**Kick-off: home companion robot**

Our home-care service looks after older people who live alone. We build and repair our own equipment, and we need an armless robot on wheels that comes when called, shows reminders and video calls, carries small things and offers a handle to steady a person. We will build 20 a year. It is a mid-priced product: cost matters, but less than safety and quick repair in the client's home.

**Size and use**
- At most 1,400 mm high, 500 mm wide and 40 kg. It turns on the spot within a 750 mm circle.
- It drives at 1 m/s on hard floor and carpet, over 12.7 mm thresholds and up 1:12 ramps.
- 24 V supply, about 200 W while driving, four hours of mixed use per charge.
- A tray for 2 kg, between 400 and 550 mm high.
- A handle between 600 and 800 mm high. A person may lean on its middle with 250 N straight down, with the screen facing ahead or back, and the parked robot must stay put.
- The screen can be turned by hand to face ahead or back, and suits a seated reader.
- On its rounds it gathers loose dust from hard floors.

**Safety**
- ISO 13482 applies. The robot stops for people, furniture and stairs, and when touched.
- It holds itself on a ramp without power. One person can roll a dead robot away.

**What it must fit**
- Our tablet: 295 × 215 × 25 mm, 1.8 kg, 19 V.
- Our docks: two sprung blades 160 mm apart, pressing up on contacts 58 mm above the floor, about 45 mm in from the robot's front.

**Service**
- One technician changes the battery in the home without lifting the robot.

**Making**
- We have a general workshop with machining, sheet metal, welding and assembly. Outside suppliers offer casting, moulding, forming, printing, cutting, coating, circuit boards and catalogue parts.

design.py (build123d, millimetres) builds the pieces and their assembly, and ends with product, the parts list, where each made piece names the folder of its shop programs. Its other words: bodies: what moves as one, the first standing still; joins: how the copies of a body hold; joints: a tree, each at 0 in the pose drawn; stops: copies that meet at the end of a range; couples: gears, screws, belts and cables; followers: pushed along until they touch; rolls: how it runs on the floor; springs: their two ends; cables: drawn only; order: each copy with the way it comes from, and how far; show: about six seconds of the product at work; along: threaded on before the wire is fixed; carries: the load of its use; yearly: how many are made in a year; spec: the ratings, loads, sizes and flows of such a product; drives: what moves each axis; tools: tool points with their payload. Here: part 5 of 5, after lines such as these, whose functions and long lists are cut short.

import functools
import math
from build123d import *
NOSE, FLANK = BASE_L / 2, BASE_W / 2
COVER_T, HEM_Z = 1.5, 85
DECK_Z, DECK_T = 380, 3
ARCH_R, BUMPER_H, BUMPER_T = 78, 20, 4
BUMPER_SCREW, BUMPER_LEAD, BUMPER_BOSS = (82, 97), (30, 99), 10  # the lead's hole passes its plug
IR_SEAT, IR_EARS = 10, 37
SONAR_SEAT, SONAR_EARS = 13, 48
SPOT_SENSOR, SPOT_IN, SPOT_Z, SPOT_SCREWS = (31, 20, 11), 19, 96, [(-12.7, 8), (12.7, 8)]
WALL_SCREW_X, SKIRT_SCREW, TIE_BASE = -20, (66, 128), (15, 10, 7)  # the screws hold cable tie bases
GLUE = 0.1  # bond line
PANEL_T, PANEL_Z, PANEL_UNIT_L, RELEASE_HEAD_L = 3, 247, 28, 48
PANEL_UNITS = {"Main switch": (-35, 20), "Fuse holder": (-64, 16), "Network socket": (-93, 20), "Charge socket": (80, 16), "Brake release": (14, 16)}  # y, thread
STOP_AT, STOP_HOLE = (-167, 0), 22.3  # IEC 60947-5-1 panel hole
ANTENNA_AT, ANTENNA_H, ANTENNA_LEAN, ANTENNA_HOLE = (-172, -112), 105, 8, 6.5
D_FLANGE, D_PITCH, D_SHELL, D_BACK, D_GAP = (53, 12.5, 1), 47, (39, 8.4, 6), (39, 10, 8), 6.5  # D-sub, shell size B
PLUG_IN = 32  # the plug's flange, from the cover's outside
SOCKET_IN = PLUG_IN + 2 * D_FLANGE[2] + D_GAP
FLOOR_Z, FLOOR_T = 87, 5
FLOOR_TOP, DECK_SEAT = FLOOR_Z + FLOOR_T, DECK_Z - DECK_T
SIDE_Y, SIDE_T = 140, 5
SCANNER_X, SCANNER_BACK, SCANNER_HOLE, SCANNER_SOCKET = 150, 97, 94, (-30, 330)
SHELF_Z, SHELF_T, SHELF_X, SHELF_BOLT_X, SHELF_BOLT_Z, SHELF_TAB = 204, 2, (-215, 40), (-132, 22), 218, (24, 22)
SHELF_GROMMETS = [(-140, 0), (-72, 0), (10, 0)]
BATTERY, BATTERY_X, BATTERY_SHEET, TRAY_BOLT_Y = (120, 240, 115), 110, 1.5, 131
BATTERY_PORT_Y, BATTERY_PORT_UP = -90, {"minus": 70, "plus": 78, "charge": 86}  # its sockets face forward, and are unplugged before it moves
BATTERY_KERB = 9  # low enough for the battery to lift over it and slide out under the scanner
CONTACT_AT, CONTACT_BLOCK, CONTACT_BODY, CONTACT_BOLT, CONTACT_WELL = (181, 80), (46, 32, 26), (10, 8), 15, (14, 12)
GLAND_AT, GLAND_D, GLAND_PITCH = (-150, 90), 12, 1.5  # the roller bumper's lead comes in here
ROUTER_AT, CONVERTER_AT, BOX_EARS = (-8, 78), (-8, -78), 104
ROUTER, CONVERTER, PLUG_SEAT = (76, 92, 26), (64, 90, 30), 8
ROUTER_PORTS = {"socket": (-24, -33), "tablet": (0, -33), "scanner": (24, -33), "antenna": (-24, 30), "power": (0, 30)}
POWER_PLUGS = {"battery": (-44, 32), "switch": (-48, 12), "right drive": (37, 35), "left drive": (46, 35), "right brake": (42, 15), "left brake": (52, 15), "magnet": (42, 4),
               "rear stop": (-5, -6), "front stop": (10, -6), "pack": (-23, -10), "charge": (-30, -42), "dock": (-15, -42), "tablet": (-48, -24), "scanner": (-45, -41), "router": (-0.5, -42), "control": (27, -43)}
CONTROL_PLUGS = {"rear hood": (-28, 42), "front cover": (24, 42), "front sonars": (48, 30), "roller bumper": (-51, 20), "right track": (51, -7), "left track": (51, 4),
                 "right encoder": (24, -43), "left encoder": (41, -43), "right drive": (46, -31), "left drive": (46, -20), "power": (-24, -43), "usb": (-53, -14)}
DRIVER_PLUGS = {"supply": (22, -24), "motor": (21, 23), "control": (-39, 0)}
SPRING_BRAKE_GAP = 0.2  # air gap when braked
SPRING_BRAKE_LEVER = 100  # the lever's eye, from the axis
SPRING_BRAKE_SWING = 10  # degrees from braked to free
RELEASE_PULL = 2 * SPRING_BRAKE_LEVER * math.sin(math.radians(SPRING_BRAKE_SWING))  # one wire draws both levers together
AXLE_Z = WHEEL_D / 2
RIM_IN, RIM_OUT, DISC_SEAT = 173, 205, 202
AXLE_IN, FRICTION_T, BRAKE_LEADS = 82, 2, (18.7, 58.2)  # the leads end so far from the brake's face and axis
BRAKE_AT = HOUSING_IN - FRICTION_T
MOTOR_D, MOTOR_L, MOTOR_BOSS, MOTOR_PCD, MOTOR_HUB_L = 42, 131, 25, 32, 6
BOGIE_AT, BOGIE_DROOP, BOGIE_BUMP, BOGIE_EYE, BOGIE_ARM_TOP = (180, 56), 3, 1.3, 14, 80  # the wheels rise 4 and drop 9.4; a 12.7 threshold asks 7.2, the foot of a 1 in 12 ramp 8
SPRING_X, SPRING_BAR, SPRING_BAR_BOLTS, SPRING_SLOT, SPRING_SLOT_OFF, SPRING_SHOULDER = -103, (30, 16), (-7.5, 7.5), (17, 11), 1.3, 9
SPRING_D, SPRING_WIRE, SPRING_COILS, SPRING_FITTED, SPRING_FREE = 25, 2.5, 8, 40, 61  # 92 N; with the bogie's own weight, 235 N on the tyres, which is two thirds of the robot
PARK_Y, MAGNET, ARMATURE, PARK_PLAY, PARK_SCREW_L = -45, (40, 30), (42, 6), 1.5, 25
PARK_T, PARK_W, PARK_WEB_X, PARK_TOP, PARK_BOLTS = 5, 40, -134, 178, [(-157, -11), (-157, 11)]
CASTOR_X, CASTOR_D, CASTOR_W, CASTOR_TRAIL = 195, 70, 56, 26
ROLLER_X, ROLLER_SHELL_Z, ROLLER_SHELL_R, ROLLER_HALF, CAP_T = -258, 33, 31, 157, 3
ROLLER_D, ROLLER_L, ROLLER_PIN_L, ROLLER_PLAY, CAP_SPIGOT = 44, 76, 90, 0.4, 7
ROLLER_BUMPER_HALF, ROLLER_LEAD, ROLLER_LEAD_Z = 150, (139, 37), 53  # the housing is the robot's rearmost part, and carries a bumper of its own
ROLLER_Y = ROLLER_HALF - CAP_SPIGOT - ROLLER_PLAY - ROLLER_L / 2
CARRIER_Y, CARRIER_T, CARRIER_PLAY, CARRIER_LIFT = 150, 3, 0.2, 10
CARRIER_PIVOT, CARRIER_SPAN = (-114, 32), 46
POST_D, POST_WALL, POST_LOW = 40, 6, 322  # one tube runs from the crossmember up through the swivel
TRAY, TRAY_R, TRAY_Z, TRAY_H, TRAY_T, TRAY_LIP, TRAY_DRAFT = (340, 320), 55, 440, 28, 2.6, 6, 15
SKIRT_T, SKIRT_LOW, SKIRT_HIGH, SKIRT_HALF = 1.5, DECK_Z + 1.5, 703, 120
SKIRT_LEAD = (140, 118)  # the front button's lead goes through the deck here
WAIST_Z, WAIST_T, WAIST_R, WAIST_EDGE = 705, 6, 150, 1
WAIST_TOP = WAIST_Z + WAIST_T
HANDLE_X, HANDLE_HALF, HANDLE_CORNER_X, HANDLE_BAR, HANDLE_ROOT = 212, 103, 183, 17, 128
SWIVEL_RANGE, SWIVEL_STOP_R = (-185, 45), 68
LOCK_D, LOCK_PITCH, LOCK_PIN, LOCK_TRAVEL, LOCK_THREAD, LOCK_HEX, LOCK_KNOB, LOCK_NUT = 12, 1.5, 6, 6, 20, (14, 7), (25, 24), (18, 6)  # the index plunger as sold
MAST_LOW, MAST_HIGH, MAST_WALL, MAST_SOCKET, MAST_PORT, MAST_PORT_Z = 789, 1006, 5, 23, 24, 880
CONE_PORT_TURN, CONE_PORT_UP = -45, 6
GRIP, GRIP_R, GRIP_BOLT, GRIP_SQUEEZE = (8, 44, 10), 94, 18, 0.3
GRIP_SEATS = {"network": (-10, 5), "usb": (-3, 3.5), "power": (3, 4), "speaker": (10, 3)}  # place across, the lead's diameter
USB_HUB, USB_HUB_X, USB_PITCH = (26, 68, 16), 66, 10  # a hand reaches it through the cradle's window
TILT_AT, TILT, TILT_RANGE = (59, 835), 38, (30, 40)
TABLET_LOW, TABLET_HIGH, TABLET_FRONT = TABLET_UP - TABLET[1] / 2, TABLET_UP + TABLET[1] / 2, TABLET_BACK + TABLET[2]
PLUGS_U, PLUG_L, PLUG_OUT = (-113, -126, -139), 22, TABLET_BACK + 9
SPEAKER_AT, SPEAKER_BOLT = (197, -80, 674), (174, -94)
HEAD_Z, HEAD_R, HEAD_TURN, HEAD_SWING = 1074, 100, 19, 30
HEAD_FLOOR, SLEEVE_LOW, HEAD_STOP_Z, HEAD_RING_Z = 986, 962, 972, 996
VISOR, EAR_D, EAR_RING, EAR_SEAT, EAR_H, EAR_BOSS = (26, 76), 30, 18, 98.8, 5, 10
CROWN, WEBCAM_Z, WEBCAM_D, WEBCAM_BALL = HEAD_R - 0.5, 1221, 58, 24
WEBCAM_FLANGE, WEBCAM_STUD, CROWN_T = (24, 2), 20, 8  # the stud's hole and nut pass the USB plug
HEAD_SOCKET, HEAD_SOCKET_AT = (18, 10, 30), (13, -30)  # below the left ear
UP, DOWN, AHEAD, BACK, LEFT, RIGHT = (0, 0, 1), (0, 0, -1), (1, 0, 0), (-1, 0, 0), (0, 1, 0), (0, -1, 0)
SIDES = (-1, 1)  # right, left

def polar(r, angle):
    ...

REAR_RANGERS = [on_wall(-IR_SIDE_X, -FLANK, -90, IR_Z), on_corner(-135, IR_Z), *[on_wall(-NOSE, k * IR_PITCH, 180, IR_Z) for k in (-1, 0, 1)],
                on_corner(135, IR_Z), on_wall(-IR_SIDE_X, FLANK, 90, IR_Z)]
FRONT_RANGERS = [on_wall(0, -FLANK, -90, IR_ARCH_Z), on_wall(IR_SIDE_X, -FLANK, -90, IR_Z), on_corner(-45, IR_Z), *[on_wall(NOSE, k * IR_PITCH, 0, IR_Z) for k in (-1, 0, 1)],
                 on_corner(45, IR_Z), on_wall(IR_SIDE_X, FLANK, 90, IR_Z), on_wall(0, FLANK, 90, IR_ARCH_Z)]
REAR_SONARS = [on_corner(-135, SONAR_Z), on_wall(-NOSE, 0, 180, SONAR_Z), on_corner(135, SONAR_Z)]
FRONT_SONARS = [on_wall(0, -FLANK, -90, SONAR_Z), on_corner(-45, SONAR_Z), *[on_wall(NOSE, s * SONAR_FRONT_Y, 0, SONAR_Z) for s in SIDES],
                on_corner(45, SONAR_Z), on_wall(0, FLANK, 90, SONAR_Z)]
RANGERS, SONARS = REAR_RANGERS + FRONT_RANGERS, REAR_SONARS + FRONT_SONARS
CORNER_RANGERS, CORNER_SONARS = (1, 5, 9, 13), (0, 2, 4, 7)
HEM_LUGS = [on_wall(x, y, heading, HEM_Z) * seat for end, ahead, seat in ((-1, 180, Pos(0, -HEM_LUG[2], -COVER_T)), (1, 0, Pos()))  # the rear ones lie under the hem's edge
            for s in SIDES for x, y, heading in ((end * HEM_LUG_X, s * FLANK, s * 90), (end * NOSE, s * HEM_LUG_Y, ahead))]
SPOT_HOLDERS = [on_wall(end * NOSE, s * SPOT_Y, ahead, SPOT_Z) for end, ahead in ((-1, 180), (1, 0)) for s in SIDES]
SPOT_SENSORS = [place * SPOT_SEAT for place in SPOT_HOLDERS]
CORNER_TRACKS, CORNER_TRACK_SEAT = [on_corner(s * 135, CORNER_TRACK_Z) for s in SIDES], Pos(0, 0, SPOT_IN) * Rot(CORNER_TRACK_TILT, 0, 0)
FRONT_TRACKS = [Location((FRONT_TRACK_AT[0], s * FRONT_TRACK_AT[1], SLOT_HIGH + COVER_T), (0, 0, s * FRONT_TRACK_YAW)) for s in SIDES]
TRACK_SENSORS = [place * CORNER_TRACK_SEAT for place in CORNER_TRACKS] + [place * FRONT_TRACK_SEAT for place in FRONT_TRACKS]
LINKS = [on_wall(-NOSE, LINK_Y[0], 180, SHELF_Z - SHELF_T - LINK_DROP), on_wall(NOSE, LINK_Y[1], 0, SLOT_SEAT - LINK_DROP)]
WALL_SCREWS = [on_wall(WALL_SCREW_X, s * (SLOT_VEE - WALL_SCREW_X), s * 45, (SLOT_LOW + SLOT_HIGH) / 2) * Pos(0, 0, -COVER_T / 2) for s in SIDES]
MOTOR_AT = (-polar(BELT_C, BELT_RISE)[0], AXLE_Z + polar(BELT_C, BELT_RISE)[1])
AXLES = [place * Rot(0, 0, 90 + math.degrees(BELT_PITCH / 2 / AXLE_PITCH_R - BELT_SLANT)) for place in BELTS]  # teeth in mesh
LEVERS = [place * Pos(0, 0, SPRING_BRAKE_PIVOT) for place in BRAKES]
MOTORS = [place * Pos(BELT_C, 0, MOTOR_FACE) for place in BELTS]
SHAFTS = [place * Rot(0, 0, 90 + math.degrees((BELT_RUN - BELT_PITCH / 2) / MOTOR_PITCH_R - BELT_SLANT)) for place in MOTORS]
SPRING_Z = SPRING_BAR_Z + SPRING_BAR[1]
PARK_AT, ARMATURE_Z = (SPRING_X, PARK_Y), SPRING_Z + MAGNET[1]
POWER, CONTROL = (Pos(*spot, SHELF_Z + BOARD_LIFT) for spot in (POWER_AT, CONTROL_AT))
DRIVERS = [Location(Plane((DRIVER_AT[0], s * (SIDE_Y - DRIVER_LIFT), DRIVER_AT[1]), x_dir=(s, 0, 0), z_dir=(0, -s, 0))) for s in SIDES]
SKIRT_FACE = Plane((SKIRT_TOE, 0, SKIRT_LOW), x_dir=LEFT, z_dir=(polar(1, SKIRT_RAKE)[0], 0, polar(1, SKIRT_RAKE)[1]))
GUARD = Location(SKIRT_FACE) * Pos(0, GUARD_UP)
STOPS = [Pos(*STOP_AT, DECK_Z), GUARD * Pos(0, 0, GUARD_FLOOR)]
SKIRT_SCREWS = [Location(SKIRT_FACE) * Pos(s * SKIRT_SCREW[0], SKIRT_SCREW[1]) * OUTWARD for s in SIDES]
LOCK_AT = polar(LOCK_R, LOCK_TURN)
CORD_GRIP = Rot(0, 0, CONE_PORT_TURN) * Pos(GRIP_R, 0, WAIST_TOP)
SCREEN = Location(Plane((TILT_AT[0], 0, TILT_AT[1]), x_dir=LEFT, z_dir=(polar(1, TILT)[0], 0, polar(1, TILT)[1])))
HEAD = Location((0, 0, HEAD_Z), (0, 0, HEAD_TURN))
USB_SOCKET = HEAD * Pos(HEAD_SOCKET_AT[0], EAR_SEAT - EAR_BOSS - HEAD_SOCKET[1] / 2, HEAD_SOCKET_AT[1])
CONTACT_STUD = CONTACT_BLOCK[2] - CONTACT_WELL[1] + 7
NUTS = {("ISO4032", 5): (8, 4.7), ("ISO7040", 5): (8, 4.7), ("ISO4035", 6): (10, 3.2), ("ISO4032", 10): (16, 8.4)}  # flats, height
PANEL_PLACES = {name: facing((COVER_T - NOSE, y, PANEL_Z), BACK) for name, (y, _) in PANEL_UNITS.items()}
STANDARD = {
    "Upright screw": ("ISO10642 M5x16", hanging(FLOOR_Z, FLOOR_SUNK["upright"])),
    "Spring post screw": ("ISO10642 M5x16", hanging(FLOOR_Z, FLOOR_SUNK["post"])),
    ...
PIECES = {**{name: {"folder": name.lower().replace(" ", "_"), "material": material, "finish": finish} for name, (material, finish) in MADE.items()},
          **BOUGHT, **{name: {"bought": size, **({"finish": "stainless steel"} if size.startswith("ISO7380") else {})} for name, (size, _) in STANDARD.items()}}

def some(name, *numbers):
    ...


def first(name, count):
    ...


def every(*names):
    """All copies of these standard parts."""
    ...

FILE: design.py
def one(*names, n=1):
    return [f"{name}-{n}" for name in names]


def share(name, n, parts=2):
    """The nth of so many equal shares of a standard part's copies: 1 on the right, 2 on the left."""
    count = len(STANDARD[name][1]) // parts
    return every(name)[(n - 1) * count:n * count]


def way(place, direction=UP):
    return [round(v, 4) for v in (place * Pos(*direction)).position - place.position]


def spot(place, *point):
    return [round(v, 2) for v in (place * Pos(*point)).position]


def holder_names(kind, count, corners):
    return [f"Corner {kind.lower()} holder-{corners.index(k) + 1}" if k in corners else f"{kind} holder-{k + 1 - sum(c < k for c in corners)}" for k in range(count)]


HANDS = ((1, "right", -1), (2, "left", 1))
RANGER_HOLDERS, SONAR_HOLDERS = holder_names("Ranger", len(RANGERS), CORNER_RANGERS), holder_names("Sonar", len(SONARS), CORNER_SONARS)
WEBCAM_PLACE = HEAD * Pos(0, 0, WEBCAM_Z - HEAD_Z)
BODIES = {
    "base": ["Floor plate-1"],
    **{f"{hand} wheel": one("Axle", "Wheel key", "Brake key", "Axle spacer", "Axle pulley", "Axle pulley screw", "Brake rotor", "Wheel rim", "Tyre", "Wheel disc", "Wheel washer", "Wheel screw", n=n)
       + some("Bearing inner ring", 2 * n - 1, 2 * n) for n, hand, _ in HANDS},
    **{f"{hand} motor": one("Gear motor shaft", "Motor key", "Motor pulley", "Motor pulley screw", n=n) for n, hand, _ in HANDS},
    **{f"{hand} brake": [f"Brake armature-{n}"] for n, hand, _ in HANDS},
    **{f"{hand} brake lever": [f"Brake lever-{n}"] for n, hand, _ in HANDS}, "brake release": ["Brake release knob-1"],
    "bogie": [*one("Right drive plate", "Left drive plate", "Bogie beam", "Spring bar", "Parking magnet", "Magnet screw"), *first("Bearing outer ring", 4),
              *[copy for n in (1, 2) for copy in one("Pivot bush", "Bearing housing", "Friction plate", "Brake", "Brake leads", "Gear motor", "Motor plate", "Belt cam", "Belt", "Belt guard", n=n)],
              *every("Beam screw", "Spring bar screw", "Housing screw", "Brake screw", "Motor screw", "Motor plate washer", "Motor plate screw", "Cam screw", "Belt guard screw")],
    "parking armature": one("Parking armature", "Armature screw", "Armature nut"),
    "front castor": ["Castor fork-1"], "front castor wheels": ["Castor wheels-1"], "rear castor": ["Castor fork-2"], "rear castor wheels": ["Castor wheels-2"],
    "roller carrier": [*one("Right roller arm", "Left roller arm", "Roller housing", "Roller bumper"), *first("Roller cap", 2), *first("Ball foot", 2), *first("Foot ball", 2),
                       *every("Neck screw", "Cap screw", "Roller pin", "Foot nut")],
    "right roller": ["Floor roller-1"], "left roller": ["Floor roller-2"],
    "torso": [*one("Waist plate", "Swivel hub", "Speaker", "USB hub", "Cord grip", "Mast foot", "Mast", "Mast ring", "Torso cone", "Tilt block"), *first("Swivel bush", 2), *first("Disc spring", 4),
              *every("Stop pin", "Hub screw", "Speaker screw", "Cord grip screw", "Mast foot screw", "Mast screw", "Ring set screw", "Cone screw", "Inner friction washer", "Outer friction washer",
                     "Tilt screw", "Tilt block screw", "Head stop screw")],
    "swivel lock": ["Swivel lock pin-1"],
    "screen": [*one("Cradle", "Tablet clip", "Tablet", "Tablet display", "Power plug", "USB plug", "Network plug", "Microphone"), *first("Tilt ear", 2), *some("Pad", 2, 3),
               *every("Ear nut", "Cradle screw", "Clip nut", "Clip screw")],
    "head": [*one("Head", "Friction ring", "Visor", "Webcam foot", "USB socket"), "Large panel nut-3", *every("Ear insert", "Visor screw")],
    "webcam": ["Webcam-1"],
}
JOINS = [
    *[[f"Bearing inner ring-{k}", f"Axle-{(k + 1) // 2}", "press"] for k in range(1, 5)],
    *[[f"{key}-{n}", f"Axle-{n}", "press"] for n in (1, 2) for key in ("Wheel key", "Brake key")],
    *[[f"Motor key-{n}", f"Gear motor shaft-{n}", "press"] for n in (1, 2)],
    *[[f"Tyre-{n}", f"Wheel rim-{n}", "press"] for n in (1, 2)],  # stretched on, and bonded as well
    *[[copy, f"Side plate-{n}", "press"] for n in (1, 2) for copy in share("Driver standoff", n)],
    *[[copy, f"Tilt ear-{n}", "press"] for n in (1, 2) for copy in share("Ear nut", n)],
    *[pair for n, hand, _ in HANDS for pair in ([f"Pivot pin-{n}", f"Pivot lug-{n}", "press"], [f"Pivot bush-{n}", f"{hand.title()} drive plate-1", "press"])],
    *[[copy, seat, "press"] for seat, pressed in (("Rear cover-1", some("Bumper nut", 1, 3)), ("Lower front cover-1", some("Bumper nut", 2, 4)),
                                                  ("Shelf-1", every("Shelf nut", "Box nut", "Panel foot nut", "Socket holder nut", "Shelf standoff")),
                                                  ("Swivel hub-1", first("Swivel bush", 2)), ("Waist plate-1", every("Stop pin")), ("Cradle-1", every("Clip nut"))) for copy in pressed],
    *[[copy, "Head-1", "press"] for copy in every("Ear insert")],  # knurled, and melted in
    *[[copy, "Tablet-1", "press"] for copy in one("Power plug", "USB plug", "Network plug")],  # held by the sockets' springs and the RJ45's latch
    *[[f"Wheel screw-{n}", f"Axle-{n}", "glue"] for n in (1, 2)],  # threadlocker, since the axles turn both ways
    # TIG stitches from the inside, before coating.
    *[[a, b, "weld"] for a, b in (("Rear deck-1", "Rear cover-1"), ("Seam strip-1", "Rear cover-1"), ("Seam strip-2", "Rear cover-1"), ("Front deck-1", "Upper front cover-1"),
                                  ("Slot wall-1", "Slot floor-1"), ("Slot ceiling-1", "Slot wall-1"), ("Skirt top-1", "Skirt-1"))],
    *[[lug, "Rear cover-1" if k < 4 else "Lower front cover-1", "weld"] for k, lug in enumerate(first("Hem lug", len(HEM_LUGS)))],
    # The holders are bonded with epoxy, and so is the mast, which fills its socket's play; bumpers, pads, microphone, hub and socket come with adhesive tape.
    *[[holder, "Rear cover-1" if k < 2 else "Lower front cover-1", "glue"] for k, holder in enumerate(first("Floor sensor holder", len(SPOT_HOLDERS)))],
    *[pair for n in (1, 2) for pair in ([f"Corner track holder-{n}", "Rear cover-1", "glue"], [f"Front track holder-{n}", "Slot ceiling-1", "glue"])],
    ["Plug holder-1", "Rear cover-1", "glue"], ["Plug holder-2", "Lower front cover-1", "glue"], ["Roller bumper-1", "Roller housing-1", "glue"],
    ["Mast-1", "Mast foot-1", "glue"], ["USB socket-1", "Head-1", "glue"],
    *[[holder, "Rear cover-1" if k < len(REAR_RANGERS) else "Lower front cover-1", "glue"] for k, holder in enumerate(RANGER_HOLDERS)],
    *[[holder, "Rear cover-1" if k < len(REAR_SONARS) else "Upper front cover-1", "glue"] for k, holder in enumerate(SONAR_HOLDERS)],
    *[[a, b, "glue"] for a, b in (("Bumper-1", "Rear cover-1"), ("Bumper-2", "Lower front cover-1"), ("Pad-1", "Battery strap-1"), ("Pad-2", "Cradle-1"), ("Pad-3", "Cradle-1"), ("Microphone-1", "Cradle-1"), ("USB hub-1", "Waist plate-1"))],
    ["Tray collar-1", "Post-1", "clamp"], ["Blanking plug-1", "Rear deck-1", "snap"],
]


def hinge(name, on, at, axis, **more):
    return {"name": name, "type": "hinge", "on": on, "moves": more.pop("moves", name), "at": list(at), "axis": list(axis), **more}


TILT_TRAVEL = [TILT_RANGE[0] - TILT, TILT_RANGE[1] - TILT]
HEAD_TRAVEL = [-HEAD_SWING - HEAD_TURN, HEAD_SWING - HEAD_TURN]
PARK_TRAVEL = [-PARK_PLAY, round(PARK_TOP - PARK_T - ARMATURE_Z - ARMATURE[1] - NUTS["ISO4032", 5][1], 2)]

JOINTS = [
    hinge("bogie", "base", (BOGIE_AT[0], 0, BOGIE_AT[1]), LEFT, range=[-BOGIE_DROOP, BOGIE_BUMP]),  # it drops when a castor stands on a threshold
    {"name": "parking armature", "type": "slide", "on": "base", "moves": "parking armature", "at": [*PARK_AT, PARK_TOP], "axis": list(UP), "range": PARK_TRAVEL},
    *[hinge(f"{hand} wheel", "bogie", (0, s * RIM_IN, AXLE_Z), LEFT) for _, hand, s in HANDS],
    *[hinge(f"{hand} motor", "bogie", (MOTOR_AT[0], s * SIDE_Y, MOTOR_AT[1]), LEFT) for _, hand, s in HANDS],
    *[{"name": f"{hand} brake", "type": "slide", "on": "bogie", "moves": f"{hand} brake", "at": [0, s * BRAKE_AT, AXLE_Z], "axis": [0, -s, 0], "range": [0, SPRING_BRAKE_GAP]} for _, hand, s in HANDS],
    *[hinge(f"{hand} brake lever", "bogie", spot(LEVERS[n - 1], 0, 0, 0), (s, 0, 0), range=[0, SPRING_BRAKE_SWING]) for n, hand, s in HANDS],
    {"name": "brake release", "type": "slide", "on": "base", "moves": "brake release", "at": spot(PANEL_PLACES["Brake release"], 0, 0, 0), "axis": list(BACK), "range": [0, round(RELEASE_PULL, 2)],
     "holds_by": ["Brake release knob-1", "Brake release-1"]},
    *[joint for end, x in (("front", CASTOR_X), ("rear", -CASTOR_X)) for joint in (
        hinge(f"{end} castor", "base", (x, 0, FLOOR_Z), UP), hinge(f"{end} castor wheels", f"{end} castor", (x + CASTOR_TRAIL, 0, CASTOR_D / 2), LEFT))],
    hinge("roller carrier", "base", (CARRIER_PIVOT[0], 0, CARRIER_PIVOT[1]), LEFT, range=[0, CARRIER_LIFT]),
    *[hinge(f"{hand} roller", "roller carrier", (ROLLER_X, s * ROLLER_Y, ROLLER_D / 2), LEFT) for _, hand, s in HANDS],
    hinge("torso swivel", "base", (0, 0, WAIST_Z), UP, moves="torso", range=list(SWIVEL_RANGE), holds_by=["Thrust washer-1", "Swivel bush-2"], after={"swivel lock": LOCK_TRAVEL}),
    {"name": "swivel lock", "type": "slide", "on": "base", "moves": "swivel lock", "at": [*LOCK_AT, SKIRT_HIGH], "axis": list(DOWN), "range": [0, LOCK_TRAVEL], "holds_by": ["Swivel lock pin-1", "Swivel lock-1"]},
    hinge("screen tilt", "torso", (TILT_AT[0], 0, TILT_AT[1]), RIGHT, moves="screen", range=TILT_TRAVEL, holds_by=["Inner friction washer-2", "Tilt ear-1"]),
    hinge("head turn", "torso", (0, 0, HEAD_Z), UP, moves="head", range=HEAD_TRAVEL, holds_by=["Friction ring-1", "Mast-1"]),
    hinge("webcam tilt", "head", spot(WEBCAM_PLACE, 0, 0, 0), way(HEAD, LEFT), moves="webcam", range=[-20, 20], holds_by=["Webcam foot-1", "Webcam-1"]),
]
STOPS_AT = [{"joint": joint, "at": at, "between": pair} for joint, at, pair in (
    ("bogie", -BOGIE_DROOP, ["Spring bar-1", "Floor plate-1"]), ("bogie", BOGIE_BUMP, ["Spring bar-1", "Spring post-1"]),
    *[("parking armature", at, [copy, "Parking bracket-1"]) for at, copy in zip(PARK_TRAVEL, one("Armature screw", "Armature nut"))],
    *[("roller carrier", at, ["Right roller arm-1", "Pivot sleeve-2"]) for at in (0, CARRIER_LIFT)],
    *[("torso swivel", at, ["Stop pin-1", "Skirt top-1"]) for at in SWIVEL_RANGE],
    *[("screen tilt", at, ["Tilt ear-1", "Tilt screw-2"]) for at in TILT_TRAVEL],
    *[("head turn", at, ["Head-1", "Head stop screw-1"]) for at in HEAD_TRAVEL])]


# ---------------------------------------------------------------- order of assembly
def put(pieces, direction=None, travel=40):
    step = {"put": [pieces] if isinstance(pieces, str) else pieces}
    return {**step, "from": list(direction), "travel": travel} if direction else step


def thread_in(pieces, *moves):
    """By several straight moves, listed from its place outward: each a direction and a length."""
    return {**put(pieces), "path": [[round(v * length, 2) for v in direction] for direction, length in moves]}


def fit(name, numbers=None, sign=1, travel=None):
    """Copies of a standard part, each along its own axis; those that go the same way share a step."""
    size, places = STANDARD[name]
    ways = {}
    for n in numbers or range(1, len(places) + 1):
        ways.setdefault(tuple(sign * v + 0 for v in way(places[n - 1])), []).append(f"{name}-{n}")
    length = float(size.split("x")[1]) if "x" in size else 15
    return [put(pieces, direction, travel or length + 3) for direction, pieces in ways.items()]


def fit_share(name, n, **more):
    count = len(STANDARD[name][1]) // 2
    return fit(name, range((n - 1) * count + 1, n * count + 1), **more)


def aside(name, steps, direction, travel):
    """A group that is built on the bench and then put on."""
    return [{"group": name, "steps": steps}, put("@" + name, direction, travel)]


def drive_unit(n, hand, s):
    """Built on its drive plate; the right one takes the bogie's beam and bar with it. It slides in from the side, past the upright and on to its pivot pin."""
    out, inward, radially = (0, s, 0), (0, -s, 0), way(AXLES[n - 1], AHEAD)
    axle = [put(f"Axle-{n}"), put(one("Bearing inner ring", "Bearing outer ring", n=2 * n - 1), inward), put(one("Bearing inner ring", "Bearing outer ring", n=2 * n), out, 80)]
    motor = [put(one("Gear motor", "Gear motor shaft", n=n)), put(f"Motor key-{n}", way(SHAFTS[n - 1], AHEAD), 10), put(f"Motor plate-{n}", out), *fit_share("Motor screw", n),
             put(f"Motor pulley-{n}", out), *fit_share("Motor pulley screw", n)]
    ties = [put(one("Bogie beam", "Spring bar"), inward), *fit_share("Beam screw", n), *fit_share("Spring bar screw", n), put("Parking magnet-1", UP), *fit("Magnet screw")]
    steps = [
        put(f"{hand.title()} drive plate-1"), put(f"Pivot bush-{n}", inward, 10), put(f"Bearing housing-{n}", inward), *fit_share("Housing screw", n),
        *aside(f"{hand} axle", axle, inward, 110), put(f"Friction plate-{n}", inward), put(f"Brake key-{n}", radially, 10),
        put(one("Brake", "Brake armature", "Brake leads", "Brake rotor", "Brake lever", n=n), inward), *fit_share("Brake screw", n), put(f"Axle spacer-{n}", out, 65), put(f"Wheel key-{n}", radially, 10),
        *aside(f"{hand} pulley", [put(f"Axle pulley-{n}"), *fit_share("Axle pulley screw", n)], out, 65), put(f"Belt cam-{n}", out), *fit_share("Cam screw", n), *aside(f"{hand} motor", motor, out, 140),
        {"put": [f"Belt-{n}"], "in_place": "wound"},  # with the cam slack it is looped over the motor's pulley and slid on the axle's, which has no flanges
        *fit_share("Motor plate washer", n), *fit_share("Motor plate screw", n), put(f"Belt guard-{n}", out, 65), *fit_share("Belt guard screw", n), *(ties if s < 0 else [])]
    return [{"group": f"{hand} drive", "steps": steps}, thread_in(f"@{hand} drive", (out, 7), (BACK, 6), (out, 340))]


def side_plate(n, hand, s):
    return aside(f"{hand} side", [put(f"Side plate-{n}"), *fit_share("Driver standoff", n, sign=-1), put(f"Driver board-{n}", (0, -s, 0), 20), *fit_share("Driver screw", n)], UP, 300)


def hem(k, end):
    """What the rear cover (k = 0) or the lower front cover (k = 1) takes on the bench."""
    steps = [put(some("Hem lug", *range(4 * k + 1, 4 * k + 5)), DOWN, 5), *fit("Bumper nut", (k + 1, k + 3), travel=5), put(f"Bumper-{k + 1}", end, 170), *fit("Bumper screw", (k + 1, k + 3))]
    for n in (2 * k + 1, 2 * k + 2):
        steps += [put(f"Floor sensor holder-{n}", way(SPOT_HOLDERS[n - 1]), 20), put(f"Floor sensor-{n}", way(SPOT_SENSORS[n - 1]), 20), *fit("Floor sensor screw", (2 * n - 1, 2 * n))]
    return steps + [put(f"Plug holder-{k + 1}", way(LINKS[k]), 20), put(f"Cover plug-{k + 1}", way(LINKS[k]), 20), *fit_share("Cover plug screw", k + 1)]


def cover_socket(n):
    return [put(f"Socket holder-{n}", DOWN, 20), *fit_share("Socket holder screw", n), put(f"Cover socket-{n}", way(LINKS[n - 1], DOWN), 20), *fit_share("Cover socket screw", n)]


def track_sensors(holder, places, first_one):
    return [step for n, place in enumerate(places, first_one) for step in (
        put(f"{holder}-{n - first_one + 1}", way(place), 20), put(f"Track sensor-{n}", way(TRACK_SENSORS[n - 1]), 20), *fit("Track sensor screw", (2 * n - 1, 2 * n)))]


def tie_bases(first_one, places):
    return [step for n, place in enumerate(places, first_one) for step in (put(f"Tie base-{n}", way(place), 10), *fit("Tie screw", [n]))]


def sensors(rangers=(), sonars=()):
    steps = []
    for numbers, places, holders, parts, screw in ((rangers, RANGERS, RANGER_HOLDERS, ["Infrared ranger"], "Ranger screw"), (sonars, SONARS, SONAR_HOLDERS, ["Sonar", "Sonar transducers"], "Sonar screw")):
        for k in numbers:
            steps += [put(holders[k], way(places[k]), 15), put(one(*parts, n=k + 1), way(places[k]), 20), *fit(screw, (2 * k + 1, 2 * k + 2))]
    return steps


def both(name, travel=40, sign=1):
    """The right copy from the right and the left one from the left."""
    return [put(f"{name}-{n}", (0, sign * s, 0), travel) for n, _, s in HANDS]


SCREEN_OUT, SCREEN_DOWN, SKIRT_OUT, SKIRT_IN = way(SCREEN), way(SCREEN, RIGHT), way(GUARD), way(GUARD, DOWN)
UNDER_VISOR = way(HEAD, (polar(1, sum(VISOR) / 2)[0], 0, polar(1, sum(VISOR) / 2)[1]))
ORDER = [
    put("Floor plate-1"), put(first("Short upright", 4) + first("Tall upright", 2), UP), *fit("Upright screw"),
    *[step for n in (1, 2) for step in aside(f"lug {n}", [put(f"Pivot lug-{n}"), *fit_share("Pivot pin", n)], DOWN, 20)], *fit("Lug screw"),
    *[put(one("Castor stem", "Castor fork", "Castor wheels", n=n), DOWN) for n in (1, 2)], *fit("Castor nut"),
    *[step for n in (1, 2) for step in aside(f"contact {n}", [put(f"Contact block-{n}"), put(f"Charging contact-{n}", DOWN), *fit_share("Contact nut", n)], DOWN, 20)], *fit("Contact block screw"),
    put(first("Roller hanger", 2), DOWN), *fit("Hanger screw"),
    *[step for hand in HANDS for step in drive_unit(*hand)], *fit_share("Beam screw", 2), *fit_share("Spring bar screw", 2),
    put("Bogie spring-1", UP, 90), put("Spring post-1", UP, 130), *fit("Spring post screw"), put("Battery tray-1", UP, 160), *fit("Battery tray screw"), put("Cable gland-1", UP, 12),
    *aside("parking lock", [put("Parking bracket-1"), *fit("Armature screw"), *fit("Armature nut", sign=-1), put("Parking armature-1", DOWN, 10)], UP, 120), *fit("Parking bracket screw"),
    *[step for hand in HANDS for step in side_plate(*hand)], *fit("Side plate screw"),
    *aside("shelf", [put("Shelf-1"), *fit("Shelf nut", travel=5), *fit("Box nut"), *fit("Panel foot nut"), *fit("Socket holder nut"), *fit("Shelf standoff", sign=-1), put(first("Grommet", len(SHELF_GROMMETS)), UP, 10),
                     *cover_socket(1), put(one("Power board", "Control board", "Router", "Tablet converter"), UP), *fit("Board screw"), *fit("Box screw"),
                     *aside("panel", [put("Connector panel-1"), put(one(*PANEL_UNITS, "Brake release knob"), BACK, 55), put(first("Large panel nut", 2) + first("Small panel nut", 3), AHEAD, 55)], UP, 40),
                     *fit("Panel foot screw")], BACK, 280), *fit("Shelf screw"),
    *aside("slot", [put("Slot floor-1"), put("Slot wall-1", UP), put("Slot ceiling-1", UP), *tie_bases(1, WALL_SCREWS), *track_sensors("Front track holder", FRONT_TRACKS, 3), *cover_socket(2)], AHEAD, 280),
    *fit("Slot screw", travel=45),
    *aside("crossmember", [put("Crossmember-1"), put("Scanner bracket-1", DOWN), *fit("Bracket screw"), put(one("Laser scanner", "Laser scanner hood"), AHEAD), *fit("Scanner screw")], UP, 170),
    *fit("Crossmember screw"),
    # The post goes on, the harness is plugged and the brake release is set while the base is open. The front hood is plugged from behind; the other two covers plug themselves as they slide on.
    put("Post shim-1", UP), *aside("post", [put("Post flange-1"), put("Post-1", UP, 70), *fit("Post screw")], UP, 70), *fit("Flange screw"),
    *[step for n, hand, s in HANDS for step in aside(f"{hand} wheel", [put(f"Wheel rim-{n}"), put(f"Tyre-{n}", (0, s, 0))], (0, s, 0), 50)], *both("Wheel disc"), *both("Wheel washer", 10), *fit("Wheel screw"),
    *aside("front hood", [put("Upper front cover-1"), put("Front deck-1", UP), put("Deck grommet-1", UP, 10), *sensors(sonars=range(len(REAR_SONARS), len(SONARS)))], AHEAD, 290),
    *aside("rear hood", [put("Rear cover-1"), put("Rear deck-1", UP), *both("Seam strip", sign=-1), *fit("Strip screw"), *hem(0, BACK), *track_sensors("Corner track holder", CORNER_TRACKS, 1),
                         *sensors(range(len(REAR_RANGERS)), range(len(REAR_SONARS))),
                         put(one("Stop button", "Stop button head"), UP), put("Stop button nut-1", DOWN), put(one("Antenna", "Blanking plug"), UP), *fit("Antenna nut")], BACK, 250),
    *fit("Deck screw"), *fit("Upper seam screw"), put(first("Hem shoulder screw", 4), DOWN, 15), put("Rear hatch-1", BACK), *fit("Panel screw"),
    # The battery goes in last, as it is changed: the lower front cover and the strap are all that is in its way.
    thread_in("Battery-1", (UP, BATTERY_KERB), (AHEAD, 190)), {"group": "strap", "steps": [put("Battery strap-1"), put("Pad-1", DOWN)]}, thread_in("@strap", (UP, 2), (AHEAD, 110)), *fit("Strap screw"),
    *aside("lower front cover", [put("Lower front cover-1"), *hem(1, AHEAD), *sensors(range(len(REAR_RANGERS), len(RANGERS)))], AHEAD, 290),
    put(first("Hem washer", 4), DOWN, 5), *fit("Hem screw"), *fit("Lower seam screw"),
    *aside("roller carrier", [put("Roller housing-1"), put("Roller bumper-1", BACK, 10), *both("Floor roller", 90), *fit("Roller pin", sign=-1), *both("Roller cap"), *fit("Cap screw"), put("Right roller arm-1", RIGHT), put("Left roller arm-1", LEFT),
                              *fit("Neck screw")], DOWN, 90),
    *[put(some("Pivot sleeve", 2 * n - 1, 2 * n), (0, s, 0), 10) for n, _, s in HANDS], *both("Carrier knob", 18), *fit("Carrier stop washer"), *fit("Carrier stop screw"), *fit("Carrier nut"),
    *[step for n in (1, 2) for step in aside(f"foot {n}", [put(one("Ball foot", "Foot ball", n=n)), put(f"Foot nut-{n}", UP)], DOWN, 20)], *fit("Foot nut", (3, 4)),
    *aside("tray", [put("Tray-1"), put("Tray collar-1", UP), put("Tray plate-1", DOWN), *fit("Tray screw"), *fit("Collar screw", travel=45)], UP, 340),
    put(first("Skirt tab", 2), UP, 20), *fit("Tab screw"), put("Swivel collar-1", UP, 110), *fit("Swivel collar screw"),
    *aside("skirt", [put("Skirt-1"), put("Skirt top-1", DOWN, 330), put("Button guard-1", SKIRT_OUT), put(one("Stop button", "Stop button head", n=2), SKIRT_OUT), put("Stop button nut-2", SKIRT_IN),
                     *tie_bases(3, SKIRT_SCREWS), *aside("lock", [put(one("Swivel lock", "Swivel lock pin")), put("Swivel lock nut-1", UP, 20)], DOWN, 15)], UP, 400),
    *fit("Skirt top screw"), put(first("Skirt washer", 2), SKIRT_OUT, 5), *fit("Skirt screw"),
    *aside("waist", [put("Waist plate-1"), *fit("Stop pin"), put("Swivel hub-1", UP), *fit("Hub screw"), put("Swivel bush-1", DOWN), put("Swivel bush-2", UP),
                     put("USB hub-1", UP), put("Cord grip-1", UP), *fit("Cord grip screw"), put("Speaker-1", DOWN), *fit("Speaker screw")], UP, 130),
    put("Thrust washer-1", UP, 10), put("Wave spring-1", UP, 10), put("Retaining collar-1", UP, 10), *fit("Retainer screw"),
    put("Mast foot-1", UP), *fit("Mast foot screw"), put("Mast-1", UP), *fit("Mast screw"), put("Mast ring-1", UP, 80), *fit("Ring set screw"), put("Torso cone-1", UP, 310), *fit("Cone screw"),
    *aside("cradle", [put("Tilt block-1"), *fit("Inner friction washer"),
                      *[step for n, _, s in HANDS for step in aside(f"ear {n}", [put(f"Tilt ear-{n}"), *fit_share("Ear nut", n, travel=5)], (0, s, 0), 10)],
                      *fit("Outer friction washer"), *[put(some("Disc spring", 2 * n - 1, 2 * n), (0, s, 0), 5) for n, _, s in HANDS], *fit("Tilt screw"),
                      *aside("cradle plate", [put("Cradle-1"), *fit("Clip nut", travel=5)], SCREEN_OUT, 40), *fit("Cradle screw"), put(some("Pad", 2, 3), SCREEN_OUT)], AHEAD, 200), *fit("Tilt block screw"),
    # The microphone and the webcam's extension lead are plugged into the hub through the cradle's window, before the tablet covers it.
    put("Microphone-1", SCREEN_OUT, 70),
    *aside("head", [put("Head-1"), *fit("Ear insert"), put("Friction ring-1", DOWN), put(one("Webcam foot", "Webcam"), UP, 20), thread_in("Large panel nut-3", (DOWN, CROWN - CROWN_T), (UNDER_VISOR, 130)),
                    thread_in("USB socket-1", (way(HEAD, RIGHT), 80), (UP, 30), (UNDER_VISOR, 130))], UP, 60), *fit("Head stop screw", travel=45),
    put("Visor-1", UNDER_VISOR, 120), *fit("Visor screw"),
    put(one("Tablet", "Tablet display"), LEFT, 310), put("Tablet clip-1", LEFT), *fit("Clip screw"), put(one("Power plug", "USB plug", "Network plug"), SCREEN_DOWN, 12),
]


# ---------------------------------------------------------------- cables
def lead(d, colour, *corners, bent_as=None):
    """A cable along straights with round corners. A corner is a point on the base; a body's name hands those that follow to that body."""
    body, stations = "base", []
    for corner in corners:
        if isinstance(corner, str):
            body = corner
        else:
            stations.append((body, Vector(*corner)))
    ways = [(b - a).normalized() for (_, a), (_, b) in zip(stations, stations[1:])]
    through = [(*stations[0], ways[0])]
    for (body, corner), before, after in zip(stations[1:], ways, ways[1:]):
        back = max(3.4 * (bent_as or d) * math.tan(math.radians(before.get_angle(after)) / 2), 0.5)
        through += [(body, corner - before * back, before), (body, corner + after * back, after)]
    through.append((*stations[-1], ways[-1]))
    return {"d": d, "finish": f"{colour} rubber", "through": [[body, [round(v, 1) for v in point], [round(v, 3) for v in direction]] for body, point, direction in through]}


def rise(point, z):
    """From a socket that looks up, to that height."""
    return [point, (*point[:2], z)]


def fall(point, z):
    return rise(point, z)[::-1]


def power(plug, dx=0):
    return spot(POWER, POWER_PLUGS[plug][0] + dx, POWER_PLUGS[plug][1], PLUG_SEAT)


def control(plug):
    return spot(CONTROL, *CONTROL_PLUGS[plug], PLUG_SEAT)


def router(port):
    return spot(Pos(*ROUTER_AT, SHELF_Z), *ROUTER_PORTS[port], ROUTER[2] - 6)


def into_driver(n, plug):
    return [spot(DRIVERS[n - 1], *DRIVER_PLUGS[plug], out) for out in (40, PLUG_SEAT)]


def from_panel(name, dz=0, reach=18):
    return [(COVER_T - NOSE + PANEL_UNIT_L + out, PANEL_UNITS[name][0], PANEL_Z + dz) for out in (0, reach)]


def from_motor(n, s, side):
    """From the motor's socket up through the shelf, where it slides in the grommet; side tells the motor's lead from the encoder's."""
    return ["bogie", spot(MOTORS[n - 1], MOTOR_D / 2 + 3, 4 * side * s, 7 - MOTOR_L), (SHELF_GROMMETS[1][0] + 3 + 3 * side, s * 6, SHELF_Z - 6)]


def into_scanner(s):
    return [(SCANNER_X + SCANNER_SOCKET[0], s * y, SCANNER_SOCKET[1]) for y in (85, 57)]


def at_sensor(place, side, socket, loop):
    return [spot(place, 3 * side, y, socket[1]) for y in (socket[0], socket[0] + loop)]


def chain(places, socket, loop, feed):
    """A bus to the last sensor of a row, and on from each to the next."""
    side = 1 if (places[1].position - places[0].position).dot(Plane(places[0]).x_dir) > 0 else -1
    return [lead(2.5, "grey", *feed, *at_sensor(places[-1], side, socket, loop)[::-1]),
            *[lead(2.5, "grey", *at_sensor(a, side, socket, loop), *at_sensor(b, -side, socket, loop)[::-1]) for a, b in zip(places, places[1:])]]


def behind_sonar(place, side):
    return [spot(place, 3 * side, -8, SONAR_SEAT + depth) for depth in (5, 16)]


def from_plug(k, across, z):
    """From the back of the rear hood's plug (k = 0) or the lower front cover's (k = 1), down to that height."""
    corner = spot(LINKS[k], across, 0, 9)
    return [spot(LINKS[k], across, 0, PLUG_IN - D_BACK[2]), *rise(corner, z)]


def from_socket(k, across, reach):
    return [spot(LINKS[k], across, 0, SOCKET_IN + D_BACK[2] + depth) for depth in (0, reach)]


def from_battery(port, y):
    """Round the battery's right side, and up through the shelf to that side of the front grommet."""
    x, z, side = BATTERY_X + BATTERY[0] / 2 + 8, FLOOR_TOP + BATTERY_SHEET + BATTERY_PORT_UP[port], -BATTERY[1] / 2 - 7
    return [(x, BATTERY_PORT_Y, z), (x + 17, BATTERY_PORT_Y, z), (x + 17, side, z), (32, side, z), (16 - 5 * (port == "charge"), y, z)]


def rear_grommet(x, y, low, high):
    return rise((SHELF_GROMMETS[0][0] + x, y, low), high)


def up_the_post(x, y, z):
    """From the base up the post and the mast, and out of the mast's port; the cable twists in the post as the torso turns."""
    return [(x, y, z), (x, y, POST_LOW + 40), "torso", (x, y, MAST_LOW + 20), (x, y, MAST_PORT_Z + x), (x - 44, y, MAST_PORT_Z + x)]


def cone_port(seat, reach):
    """Through the cord grip and the cone's port, and on to that radius."""
    return [spot(CORD_GRIP, r - GRIP_R, GRIP_SEATS[seat][0], CONE_PORT_UP) for r in (78, 138, reach)]


def hang_to(k, seat):
    """The loop that hangs from the cone's port to one of the tablet's plugs."""
    u = PLUGS_U[k]
    return [*cone_port(seat, 180), (140, u - 10, 668 - 6 * k), "screen",
            (205, u - 2, 664 - 6 * k), spot(SCREEN, u, TABLET_LOW - PLUG_L - 22, PLUG_OUT), spot(SCREEN, u, TABLET_LOW - PLUG_L, PLUG_OUT)]


def hub(port, z):
    return rise((USB_HUB_X, USB_PITCH * (port - 2.5), WAIST_TOP + USB_HUB[2] - 5), z)


def round_the_mast(y, port):
    """From behind the mast down round its left side to the hub."""
    return [(-50, y, 815), (-8, 48 + 4 * port, 785), *hub(port, 750 + 4 * port)[::-1]]


def into_sensor(place, reach=16):
    """The end of a floor or track sensor's lead."""
    return [spot(place, 0, SPOT_SENSOR[1] + up, 0) for up in (reach, 0)]


def lever_eye(n, out):
    return spot(LEVERS[n - 1], 0, -SPRING_BRAKE_LEVER, -out)


RELEASE_WAY = [(SHELF_GROMMETS[0][0], 6, PANEL_Z), (SHELF_GROMMETS[0][0], 6, 160), (-135, 110, 160), "bogie", (-70, 120, 191), (-30, 120, 191), "left brake lever", lever_eye(2, 45), lever_eye(2, 2)]
RANGER_SOCKET, SONAR_SOCKET = (10, IR_SEAT + 3), (-11, SONAR_SEAT + 3)
# Supply rails
#   24 V, 26 A at the peak: battery, 30 A fuse, power board; 4 mm2, red and black.
#   Charging, 4 A: socket and docking contacts each have a 7 A fuse and a diode of their own, so that neither is live from the other, and feed the pack's charge port.
#     Their minus goes to that port alone and meets no other minus, so that the pack's board ends the charge, with the main switch on or off.
#     The controller reads both inlets and the pack's thermistor. The charger's plug holds the relay open by bridging the socket's other two poles.
#   24 V switched, 7 A: the main switch. It feeds the two fused outlets and both stop loops, so that off is off for the drives too.
#   24 V drive rail, 18 A: through the relay and, behind it, a soft-start MOSFET switch. Each stop button has two contacts. The first loop drops the relay.
#     The second carries the brakes' own current and holds the MOSFETs on: a stop closes the brakes whatever the controller and the turning motors do.
#     The controller reads both loops and the rail before and behind the MOSFETs, and doesn't drive with one of them stuck.
#   24 V, 5 A fuse: the converter, which gives 19 V, 4 A for the tablet and the hub. 24 V, 3 A fuse: scanner, 12 V 2 A for router, floor and track sensors, 5 V 2 A for the controller and its other sensors.
#   5 V, 3 A: the hub's own converter, for webcam, microphone and speaker, which take 1.4 A at the most.
#   The frame and the covers are bonded through their screws, and meet the battery's minus at one plated hole of the power board, through 1 Mohm and 10 nF.
# Each load and its lead
#   Motors: the driver board on that side, behind a 10 A fuse, 1.5 mm2. Its comparators chop the current at 9 A, and at 3.4 A after a second's stall, and tell the controller. Encoders: the controller's encoder inputs.
#   Brakes: the power board's brake outlets, 0.83 A each behind a 3 A fuse. The knob in the rear panel frees both by hand; the controller tries them against the motors before it drives off.
#   Parking magnet: the power board's outlet beside the brakes', 0.25 A.
#   16 rangers and 9 sonars: four I2C buses of the controller, looped from sensor to sensor. Scanner and tablet: the router.
#   3 bumpers: the controller's analogue inputs. Each strip ends in 8k2, so that a touch reads 0 V, a sound strip 3.2 V and a broken lead 5 V; only 3.2 V lets the robot drive.
#   4 floor and 4 track sensors: the controller's floor inputs; a lost floor or a broken lead stops the robot. The track sensors' spots lie 220 from the middle, 16 outside the tyres.
#     The front ones lie 340 ahead of the castor's tread, and the robot stands within 310 from 1 m/s, at a friction of 0.5 and 80 ms of delay.
#     The rear ones lie 75 behind the rear castor's tread; the robot backs at 0.3 m/s at the most, and stands within 45.
#   All that the rear hood and the lower front cover carry is led to one blind-mate plug on each. With the hood off, both stop loops are open.
# The power board's sockets are alike only where their leads may change places: the router's 12 V, the 24 V outlets, the coils, the main switch, the dock, the charger and the pack each have their own.
# A lead is one cable with all its cores. It ends in a keyed plug or a terminal and is tied to the frame on its way; these plugs and ties are left out
CABLES = [
    lead(4.5, "red", *from_battery("plus", -4), (16, -4, 262), (-40, -20, 262), (-110, -20, 262), (-150, -50, 282), *from_panel("Fuse holder", 3.5, 12)[::-1]),
    lead(4, "red", *from_panel("Fuse holder", -3.5, 12), *fall(power("battery", 3.6), PANEL_Z - 3.5)),
    lead(4, "red", *from_panel("Main switch", 0, 10), *fall(power("switch"), PANEL_Z + 6)),
    lead(4.5, "black", *from_battery("minus", 4), (16, 4, 270), (-120, 4, 270), *fall(power("battery", -3.6), 270)),
    lead(4, "grey", *from_battery("charge", -9), (11, -9, 254), (-50, -30, 278), *fall(power("pack"), 278)),
    lead(4, "red", *from_panel("Charge socket", 0, 15), (-180, 80, 284), *fall(power("charge"), 284)),
    *[lead(2.5, colour, *rise((CONTACT_AT[0], s * CONTACT_AT[1], FLOOR_Z - CONTACT_BLOCK[2] + CONTACT_STUD), FLOOR_TOP + 2), (CONTACT_AT[0], s * 134, FLOOR_TOP + 2), (110, s * 134, 224),
           (-14, s * 131, 224), (-40, s * 130, 240), (-49, s * 108, z), (x, y, z), *fall(power("dock", -2 * s), z))
      for s, colour, x, y, z in ((-1, "red", -110, -106, 240), (1, "black", -49, -75, 280))],
    lead(4, "yellow", *rise(power("front stop"), 326), (-60, 50, 326), (*SKIRT_LEAD, 326), (*SKIRT_LEAD, DECK_Z + 22), *[spot(Location(SKIRT_FACE), SKIRT_SCREW[0], up, -11) for up in (45, SKIRT_SCREW[1] + 12)], spot(GUARD, 0, -70, -11),
         spot(GUARD, 0, -34, -52), spot(GUARD, 0, 0, -52), spot(STOPS[1], 0, 0, -34)),
    lead(5, "red", *rise(power("right drive"), 288), *into_driver(1, "supply")), lead(5, "red", *rise(power("left drive"), 288), (-52, 0, 288), *into_driver(2, "supply")),
    *[lead(5, "black", *from_motor(n, s, -1), (SHELF_GROMMETS[1][0], s * 6, 240), "base", (-110, s * 14, 285), (-90, s * 14, 335), *into_driver(n, "motor")) for n, _, s in HANDS],
    *[lead(3, "grey", *from_motor(n, s, 1), (SHELF_GROMMETS[1][0] + 6, s * 6, 236), "base", (-60, 12 + 4 * s, 296 + 4 * s), *fall(control(f"{hand} encoder"), 296 + 4 * s)) for n, hand, s in HANDS],
    *[lead(3, "grey", *rise(control(f"{hand} drive"), 312), *into_driver(n, "control")) for n, hand, _ in HANDS],
    *[lead(2.5, "black", "bogie", *rise((0, s * (BRAKE_AT - BRAKE_LEADS[0]), AXLE_Z + BRAKE_LEADS[1]), 145), (26, s * 80, 145), "base", (26, s * 40, 120), (7, s * 3, 140), (7, s * 3, 246 + 3 * s),
           *fall(power(f"{hand} brake"), 246 + 3 * s)) for _, hand, s in HANDS],
    # The brake release's sheath ends on the left lever, and its wire runs on to the right one.
    lead(5, "black", spot(PANEL_PLACES["Brake release"], 0, 0, -RELEASE_HEAD_L), *RELEASE_WAY),
    lead(1.5, "grey", "brake release", spot(PANEL_PLACES["Brake release"], 0, 0, 3 - RELEASE_HEAD_L), "base", *RELEASE_WAY, "right brake lever", lever_eye(1, 2), bent_as=5),
    lead(2.5, "black", "bogie", (SPRING_X, PARK_Y - MAGNET[0] / 2, SPRING_Z + 8), (SPRING_X, -80, SPRING_Z + 8), "base", (SPRING_X - 12, -84, 190), *rear_grommet(0, -8, 190, 240), *fall(power("magnet"), 240)),
    *[lead(3, "black", *into_sensor(TRACK_SENSORS[n + 1], 10)[::-1], (80, s * 74, 306), (20, 50 + 14 * s, 306), *fall(control(f"{hand} track"), 306)) for n, hand, s in HANDS],
    lead(3, "black", "roller carrier", *[(ROLLER_X - ROLLER_SHELL_R + x, *ROLLER_LEAD) for x in (2.5, 8)], *[(ROLLER_X + x, ROLLER_LEAD[0], ROLLER_LEAD_Z) for x in (-12, 85)],
         "base", (-125, 120, 40), *rise((*GLAND_AT, 45), 135), *rear_grommet(-7, -5, 135, 258), *fall(control("roller bumper"), 258)),
    # From the frame's sockets to the boards and the router
    lead(5, "grey", *from_socket(0, -12, 24), *rear_grommet(-7, 3, 180, 238), *fall(control("rear hood"), 238)),
    lead(4, "yellow", *from_socket(0, 4, 44), *rear_grommet(7, -4, 176, 256), *fall(power("rear stop"), 256)),
    lead(2.5, "black", *from_socket(0, 14, 52), *rear_grommet(7, 3, 188, 263), (-50, 66, 263), *fall(router("antenna"), 263)),
    lead(5, "grey", *from_socket(1, 12, 122), (36, 70, 244), (-76, 96, 244), *fall(control("front cover"), 244)),

    # On the rear hood; they keep above and beside the panel, over which it slides
    lead(2.5, "black", *from_plug(0, -16, 170), (-192, -132, 164), *into_sensor(TRACK_SENSORS[0])),
    lead(3, "black", *from_plug(0, -12, 161), (-200, -60, 158), *into_sensor(SPOT_SENSORS[0], 30)),
    lead(2.5, "black", *from_plug(0, -8, 160), (-200, 40, 146), (-200, -BUMPER_LEAD[0], 130), *[(x, -BUMPER_LEAD[0], BUMPER_LEAD[1]) for x in (-205, BUMPER_T - NOSE - GLUE)]),
    lead(3, "black", *from_plug(0, -4, 168), (-196, 84, 160), *into_sensor(SPOT_SENSORS[1], 22)),
    lead(2.5, "black", *from_plug(0, 0, 156), (-192, 132, 156), *into_sensor(TRACK_SENSORS[1])),
    *chain(REAR_RANGERS, RANGER_SOCKET, 16, [*from_plug(0, 4, 168), (-196, 110, 150), (-186, 172, 172), (-160, 188, 165)]),
    lead(2.5, "grey", *from_plug(0, 8, 159), *fall(behind_sonar(REAR_SONARS[2], 1)[1], 159), behind_sonar(REAR_SONARS[2], 1)[0]),
    *[lead(2.5, "grey", *behind_sonar(a, 1), (-188, s * 88, 367), *behind_sonar(b, -1)[::-1]) for s, a, b in zip(SIDES, REAR_SONARS, REAR_SONARS[1:])],
    lead(4, "yellow", *from_plug(0, 12, 163), *rise((-195, 143, 166), 356), (STOP_AT[0], 50, 356), (STOP_AT[0], 10, 356)),
    lead(2.5, "black", *from_plug(0, 16, 173), *rise((-204, 143, 173), 357), (-204, -70, 357), *fall((*ANTENNA_AT, DECK_Z - 11), 357)),
    # On the lower front cover
    lead(2.5, "black", *from_plug(1, 6, 190), *rise((205, BUMPER_LEAD[0], 170), BUMPER_LEAD[1]), (NOSE + GLUE - BUMPER_T, *BUMPER_LEAD)),
    lead(3, "black", *from_plug(1, 14, 196), (205, 20, 160), (205, -60, 148), *into_sensor(SPOT_SENSORS[2], 24)),
    lead(3, "black", *from_plug(1, -4, 175), *into_sensor(SPOT_SENSORS[3], 24)),
    *chain(FRONT_RANGERS, RANGER_SOCKET, 16, [*from_plug(1, -14, 205), (204, 164, 205), (150, 188, 205)]),
    lead(3.5, "grey", *rise(power("control"), 274), *fall(control("power"), 274)),
    lead(4, "black", *rise(power("tablet"), 256), (-55, -100, 256), (-55, -100, SHELF_Z + 13), (CONVERTER_AT[0] - CONVERTER[0] / 2, -100, SHELF_Z + 13)),
    lead(4, "black", *rise(power("scanner"), 266), (-30, -110, 266), (40, -90, 300), *into_scanner(-1)),
    lead(3, "black", *rise(power("router"), 252), (-46, -80, 252), *fall(router("power"), 252)),
    lead(5, "blue", *rise(router("scanner"), 300), *into_scanner(1)),
    lead(5, "blue", *from_panel("Network socket"), (-177.5, PANEL_UNITS["Network socket"][0], 302), (-60, -24, 302), *fall(router("socket"), 302)),
    *chain(FRONT_SONARS, SONAR_SOCKET, -16, [*rise(control("front sonars"), 256), (-66, 165, 256), (-66, 175, 300)]),
    lead(4, "black", (CONVERTER_AT[0] + CONVERTER[0] / 2, -50, SHELF_Z + 13), (42, -50, SHELF_Z + 13), (42, -50, 292), *up_the_post(0, -5, 292), (-44, -14, 800), (0, -66, 745), *hang_to(0, "power")),
    lead(5, "blue", *rise(router("tablet"), 284), *up_the_post(4.5, 1, 284), (-52, -4, 800), (-10, -80, 738), *hang_to(2, "network")),
    lead(3, "black", (CONVERTER_AT[0] + CONVERTER[0] / 2, -42, SHELF_Z + 13), (36, -42, SHELF_Z + 13), (36, -42, 300), *up_the_post(-5, -3, 300), *round_the_mast(4, 2)),
    lead(4, "white", *rise(control("usb"), 296), *up_the_post(-3.5, 3.5, 296), *round_the_mast(16, 4)),
    lead(3.5, "white", "torso", *hub(0, 750), (30, -46, 750), (30, -46, 722), *hang_to(1, "usb")),
    lead(3, "black", "head", spot(HEAD, 0, 0, CROWN - CROWN_T - 6), spot(HEAD, 0, 0, 58), spot(HEAD, 8, 55, 58), *[spot(USB_SOCKET, 0, 0, HEAD_SOCKET[2] + up) for up in (30, -6)]),
    lead(3, "black", "head", spot(USB_SOCKET, 0, 0, 0), *[spot(place, 0, 0, z) for place, z in ((USB_SOCKET, -12), (HEAD, HEAD_SOCKET_AT[1] - 12))], (0, 0, MAST_HIGH + 10),
         "torso", (0, 0, HEAD_STOP_Z - 30), (-2, -2, MAST_PORT_Z + 8), (-58, -2, MAST_PORT_Z + 8), *round_the_mast(10, 3)),
    lead(2.5, "black", "screen", spot(SCREEN, -32, TABLET_HIGH + 8.5, 22), spot(SCREEN, -32, TABLET_HIGH + 8.5, 6), "torso", (-26, -40, 860), (10, -52, 790), *hub(1, 765)[::-1]),
    lead(3, "black", "torso", *hub(5, 742), (88, 10, 742), (80, -30, 738), (48, -44, 730), *cone_port("speaker", 172), (140, -108, 660),
         (160, -92, 650), spot(Pos(*SPEAKER_AT) * Rot(0, 72, 0), 12, 0, -36), spot(Pos(*SPEAKER_AT) * Rot(0, 72, 0), 12, 0, -21)),
]
product = {
    "name": "Home companion robot",
    "yearly": 20,
    "pieces": PIECES,
    "bodies": BODIES,
    "joins": JOINS,
    "joints": JOINTS,
    "stops": STOPS_AT,
    "couples": [{"follows": f"{hand} motor", "drive": f"{hand} wheel", "between": one("Motor pulley", "Axle pulley", n=n), "belt": f"Belt-{n}"} for n, hand, _ in HANDS]
    + [{"follows": f"{hand} brake lever", "drive": "brake release", "ratio": SPRING_BRAKE_SWING / round(RELEASE_PULL, 2), "cable": True} for n, hand, _ in HANDS],
    "followers": [{"joint": "parking armature", "between": one("Parking armature", "Parking magnet"), "toward": -1}],
    "springs": [{"copy": "Bogie spring-1", "from": ["bogie", [SPRING_X, 0, SPRING_Z]], "to": ["base", [SPRING_X, 0, SPRING_Z + SPRING_FITTED]]}],
    "rolls": {"along": list(AHEAD), "wheels": [["right wheel", "Tyre-1"], ["left wheel", "Tyre-2"], ["front castor wheels", "Castor wheels-1"], ["rear castor wheels", "Castor wheels-2"],
                                              ["right roller", "Floor roller-1"], ["left roller", "Floor roller-2"]]},
    # 2.8 N m at 150 rpm through the 36 to 40 belt stage: 135 rpm, which is 1 m/s. The drivers hold the current to 9 A, and so the peak to 8 N m.
    "drives": [{"joint": f"{hand} wheel", "by": one("Gear motor", "Gear motor shaft", n=n), "rated": 2.9, "peak": 8, "speed": 810, "brake": True} for n, hand, _ in HANDS],
    "tools": [{"on": "Tray-1", "at": [-80, 0, TRAY_Z + TRAY_T], "payload_kg": 2}],
    "carries": [{"on": ["Tray-1"], "newtons": 20}],
    "cables": CABLES,
    "order": ORDER,
    "show": [{"move": {"roll": -400}, "seconds": 1.3}, {"move": {"roll": -340, "front castor": 180, "rear castor": 180}, "seconds": 0.6}, {"move": {"roll": 300}, "seconds": 1.4},
             {"move": {"swivel lock": LOCK_TRAVEL}, "seconds": 0.2}, {"move": {"torso swivel": -140, "head turn": -30}, "seconds": 1.3}, {"move": {"screen tilt": TILT_TRAVEL[0], "webcam tilt": 15}, "seconds": 0.7},
             {"move": {"torso swivel": 0, "head turn": 0, "screen tilt": 0, "webcam tilt": 0}, "seconds": 1}, {"move": {"swivel lock": 0}, "seconds": 0.2}],
    "spec": {"size": [None, None, 1250], "grams": 34000, "volts": 24, "watts": 200, "run_hours": 4,
             "loads": [{"on": "Waist plate-1", "newtons": 250, "way": list(DOWN), "at": [HANDLE_X - HANDLE_BAR / 2, 0, WAIST_TOP]}]},
}
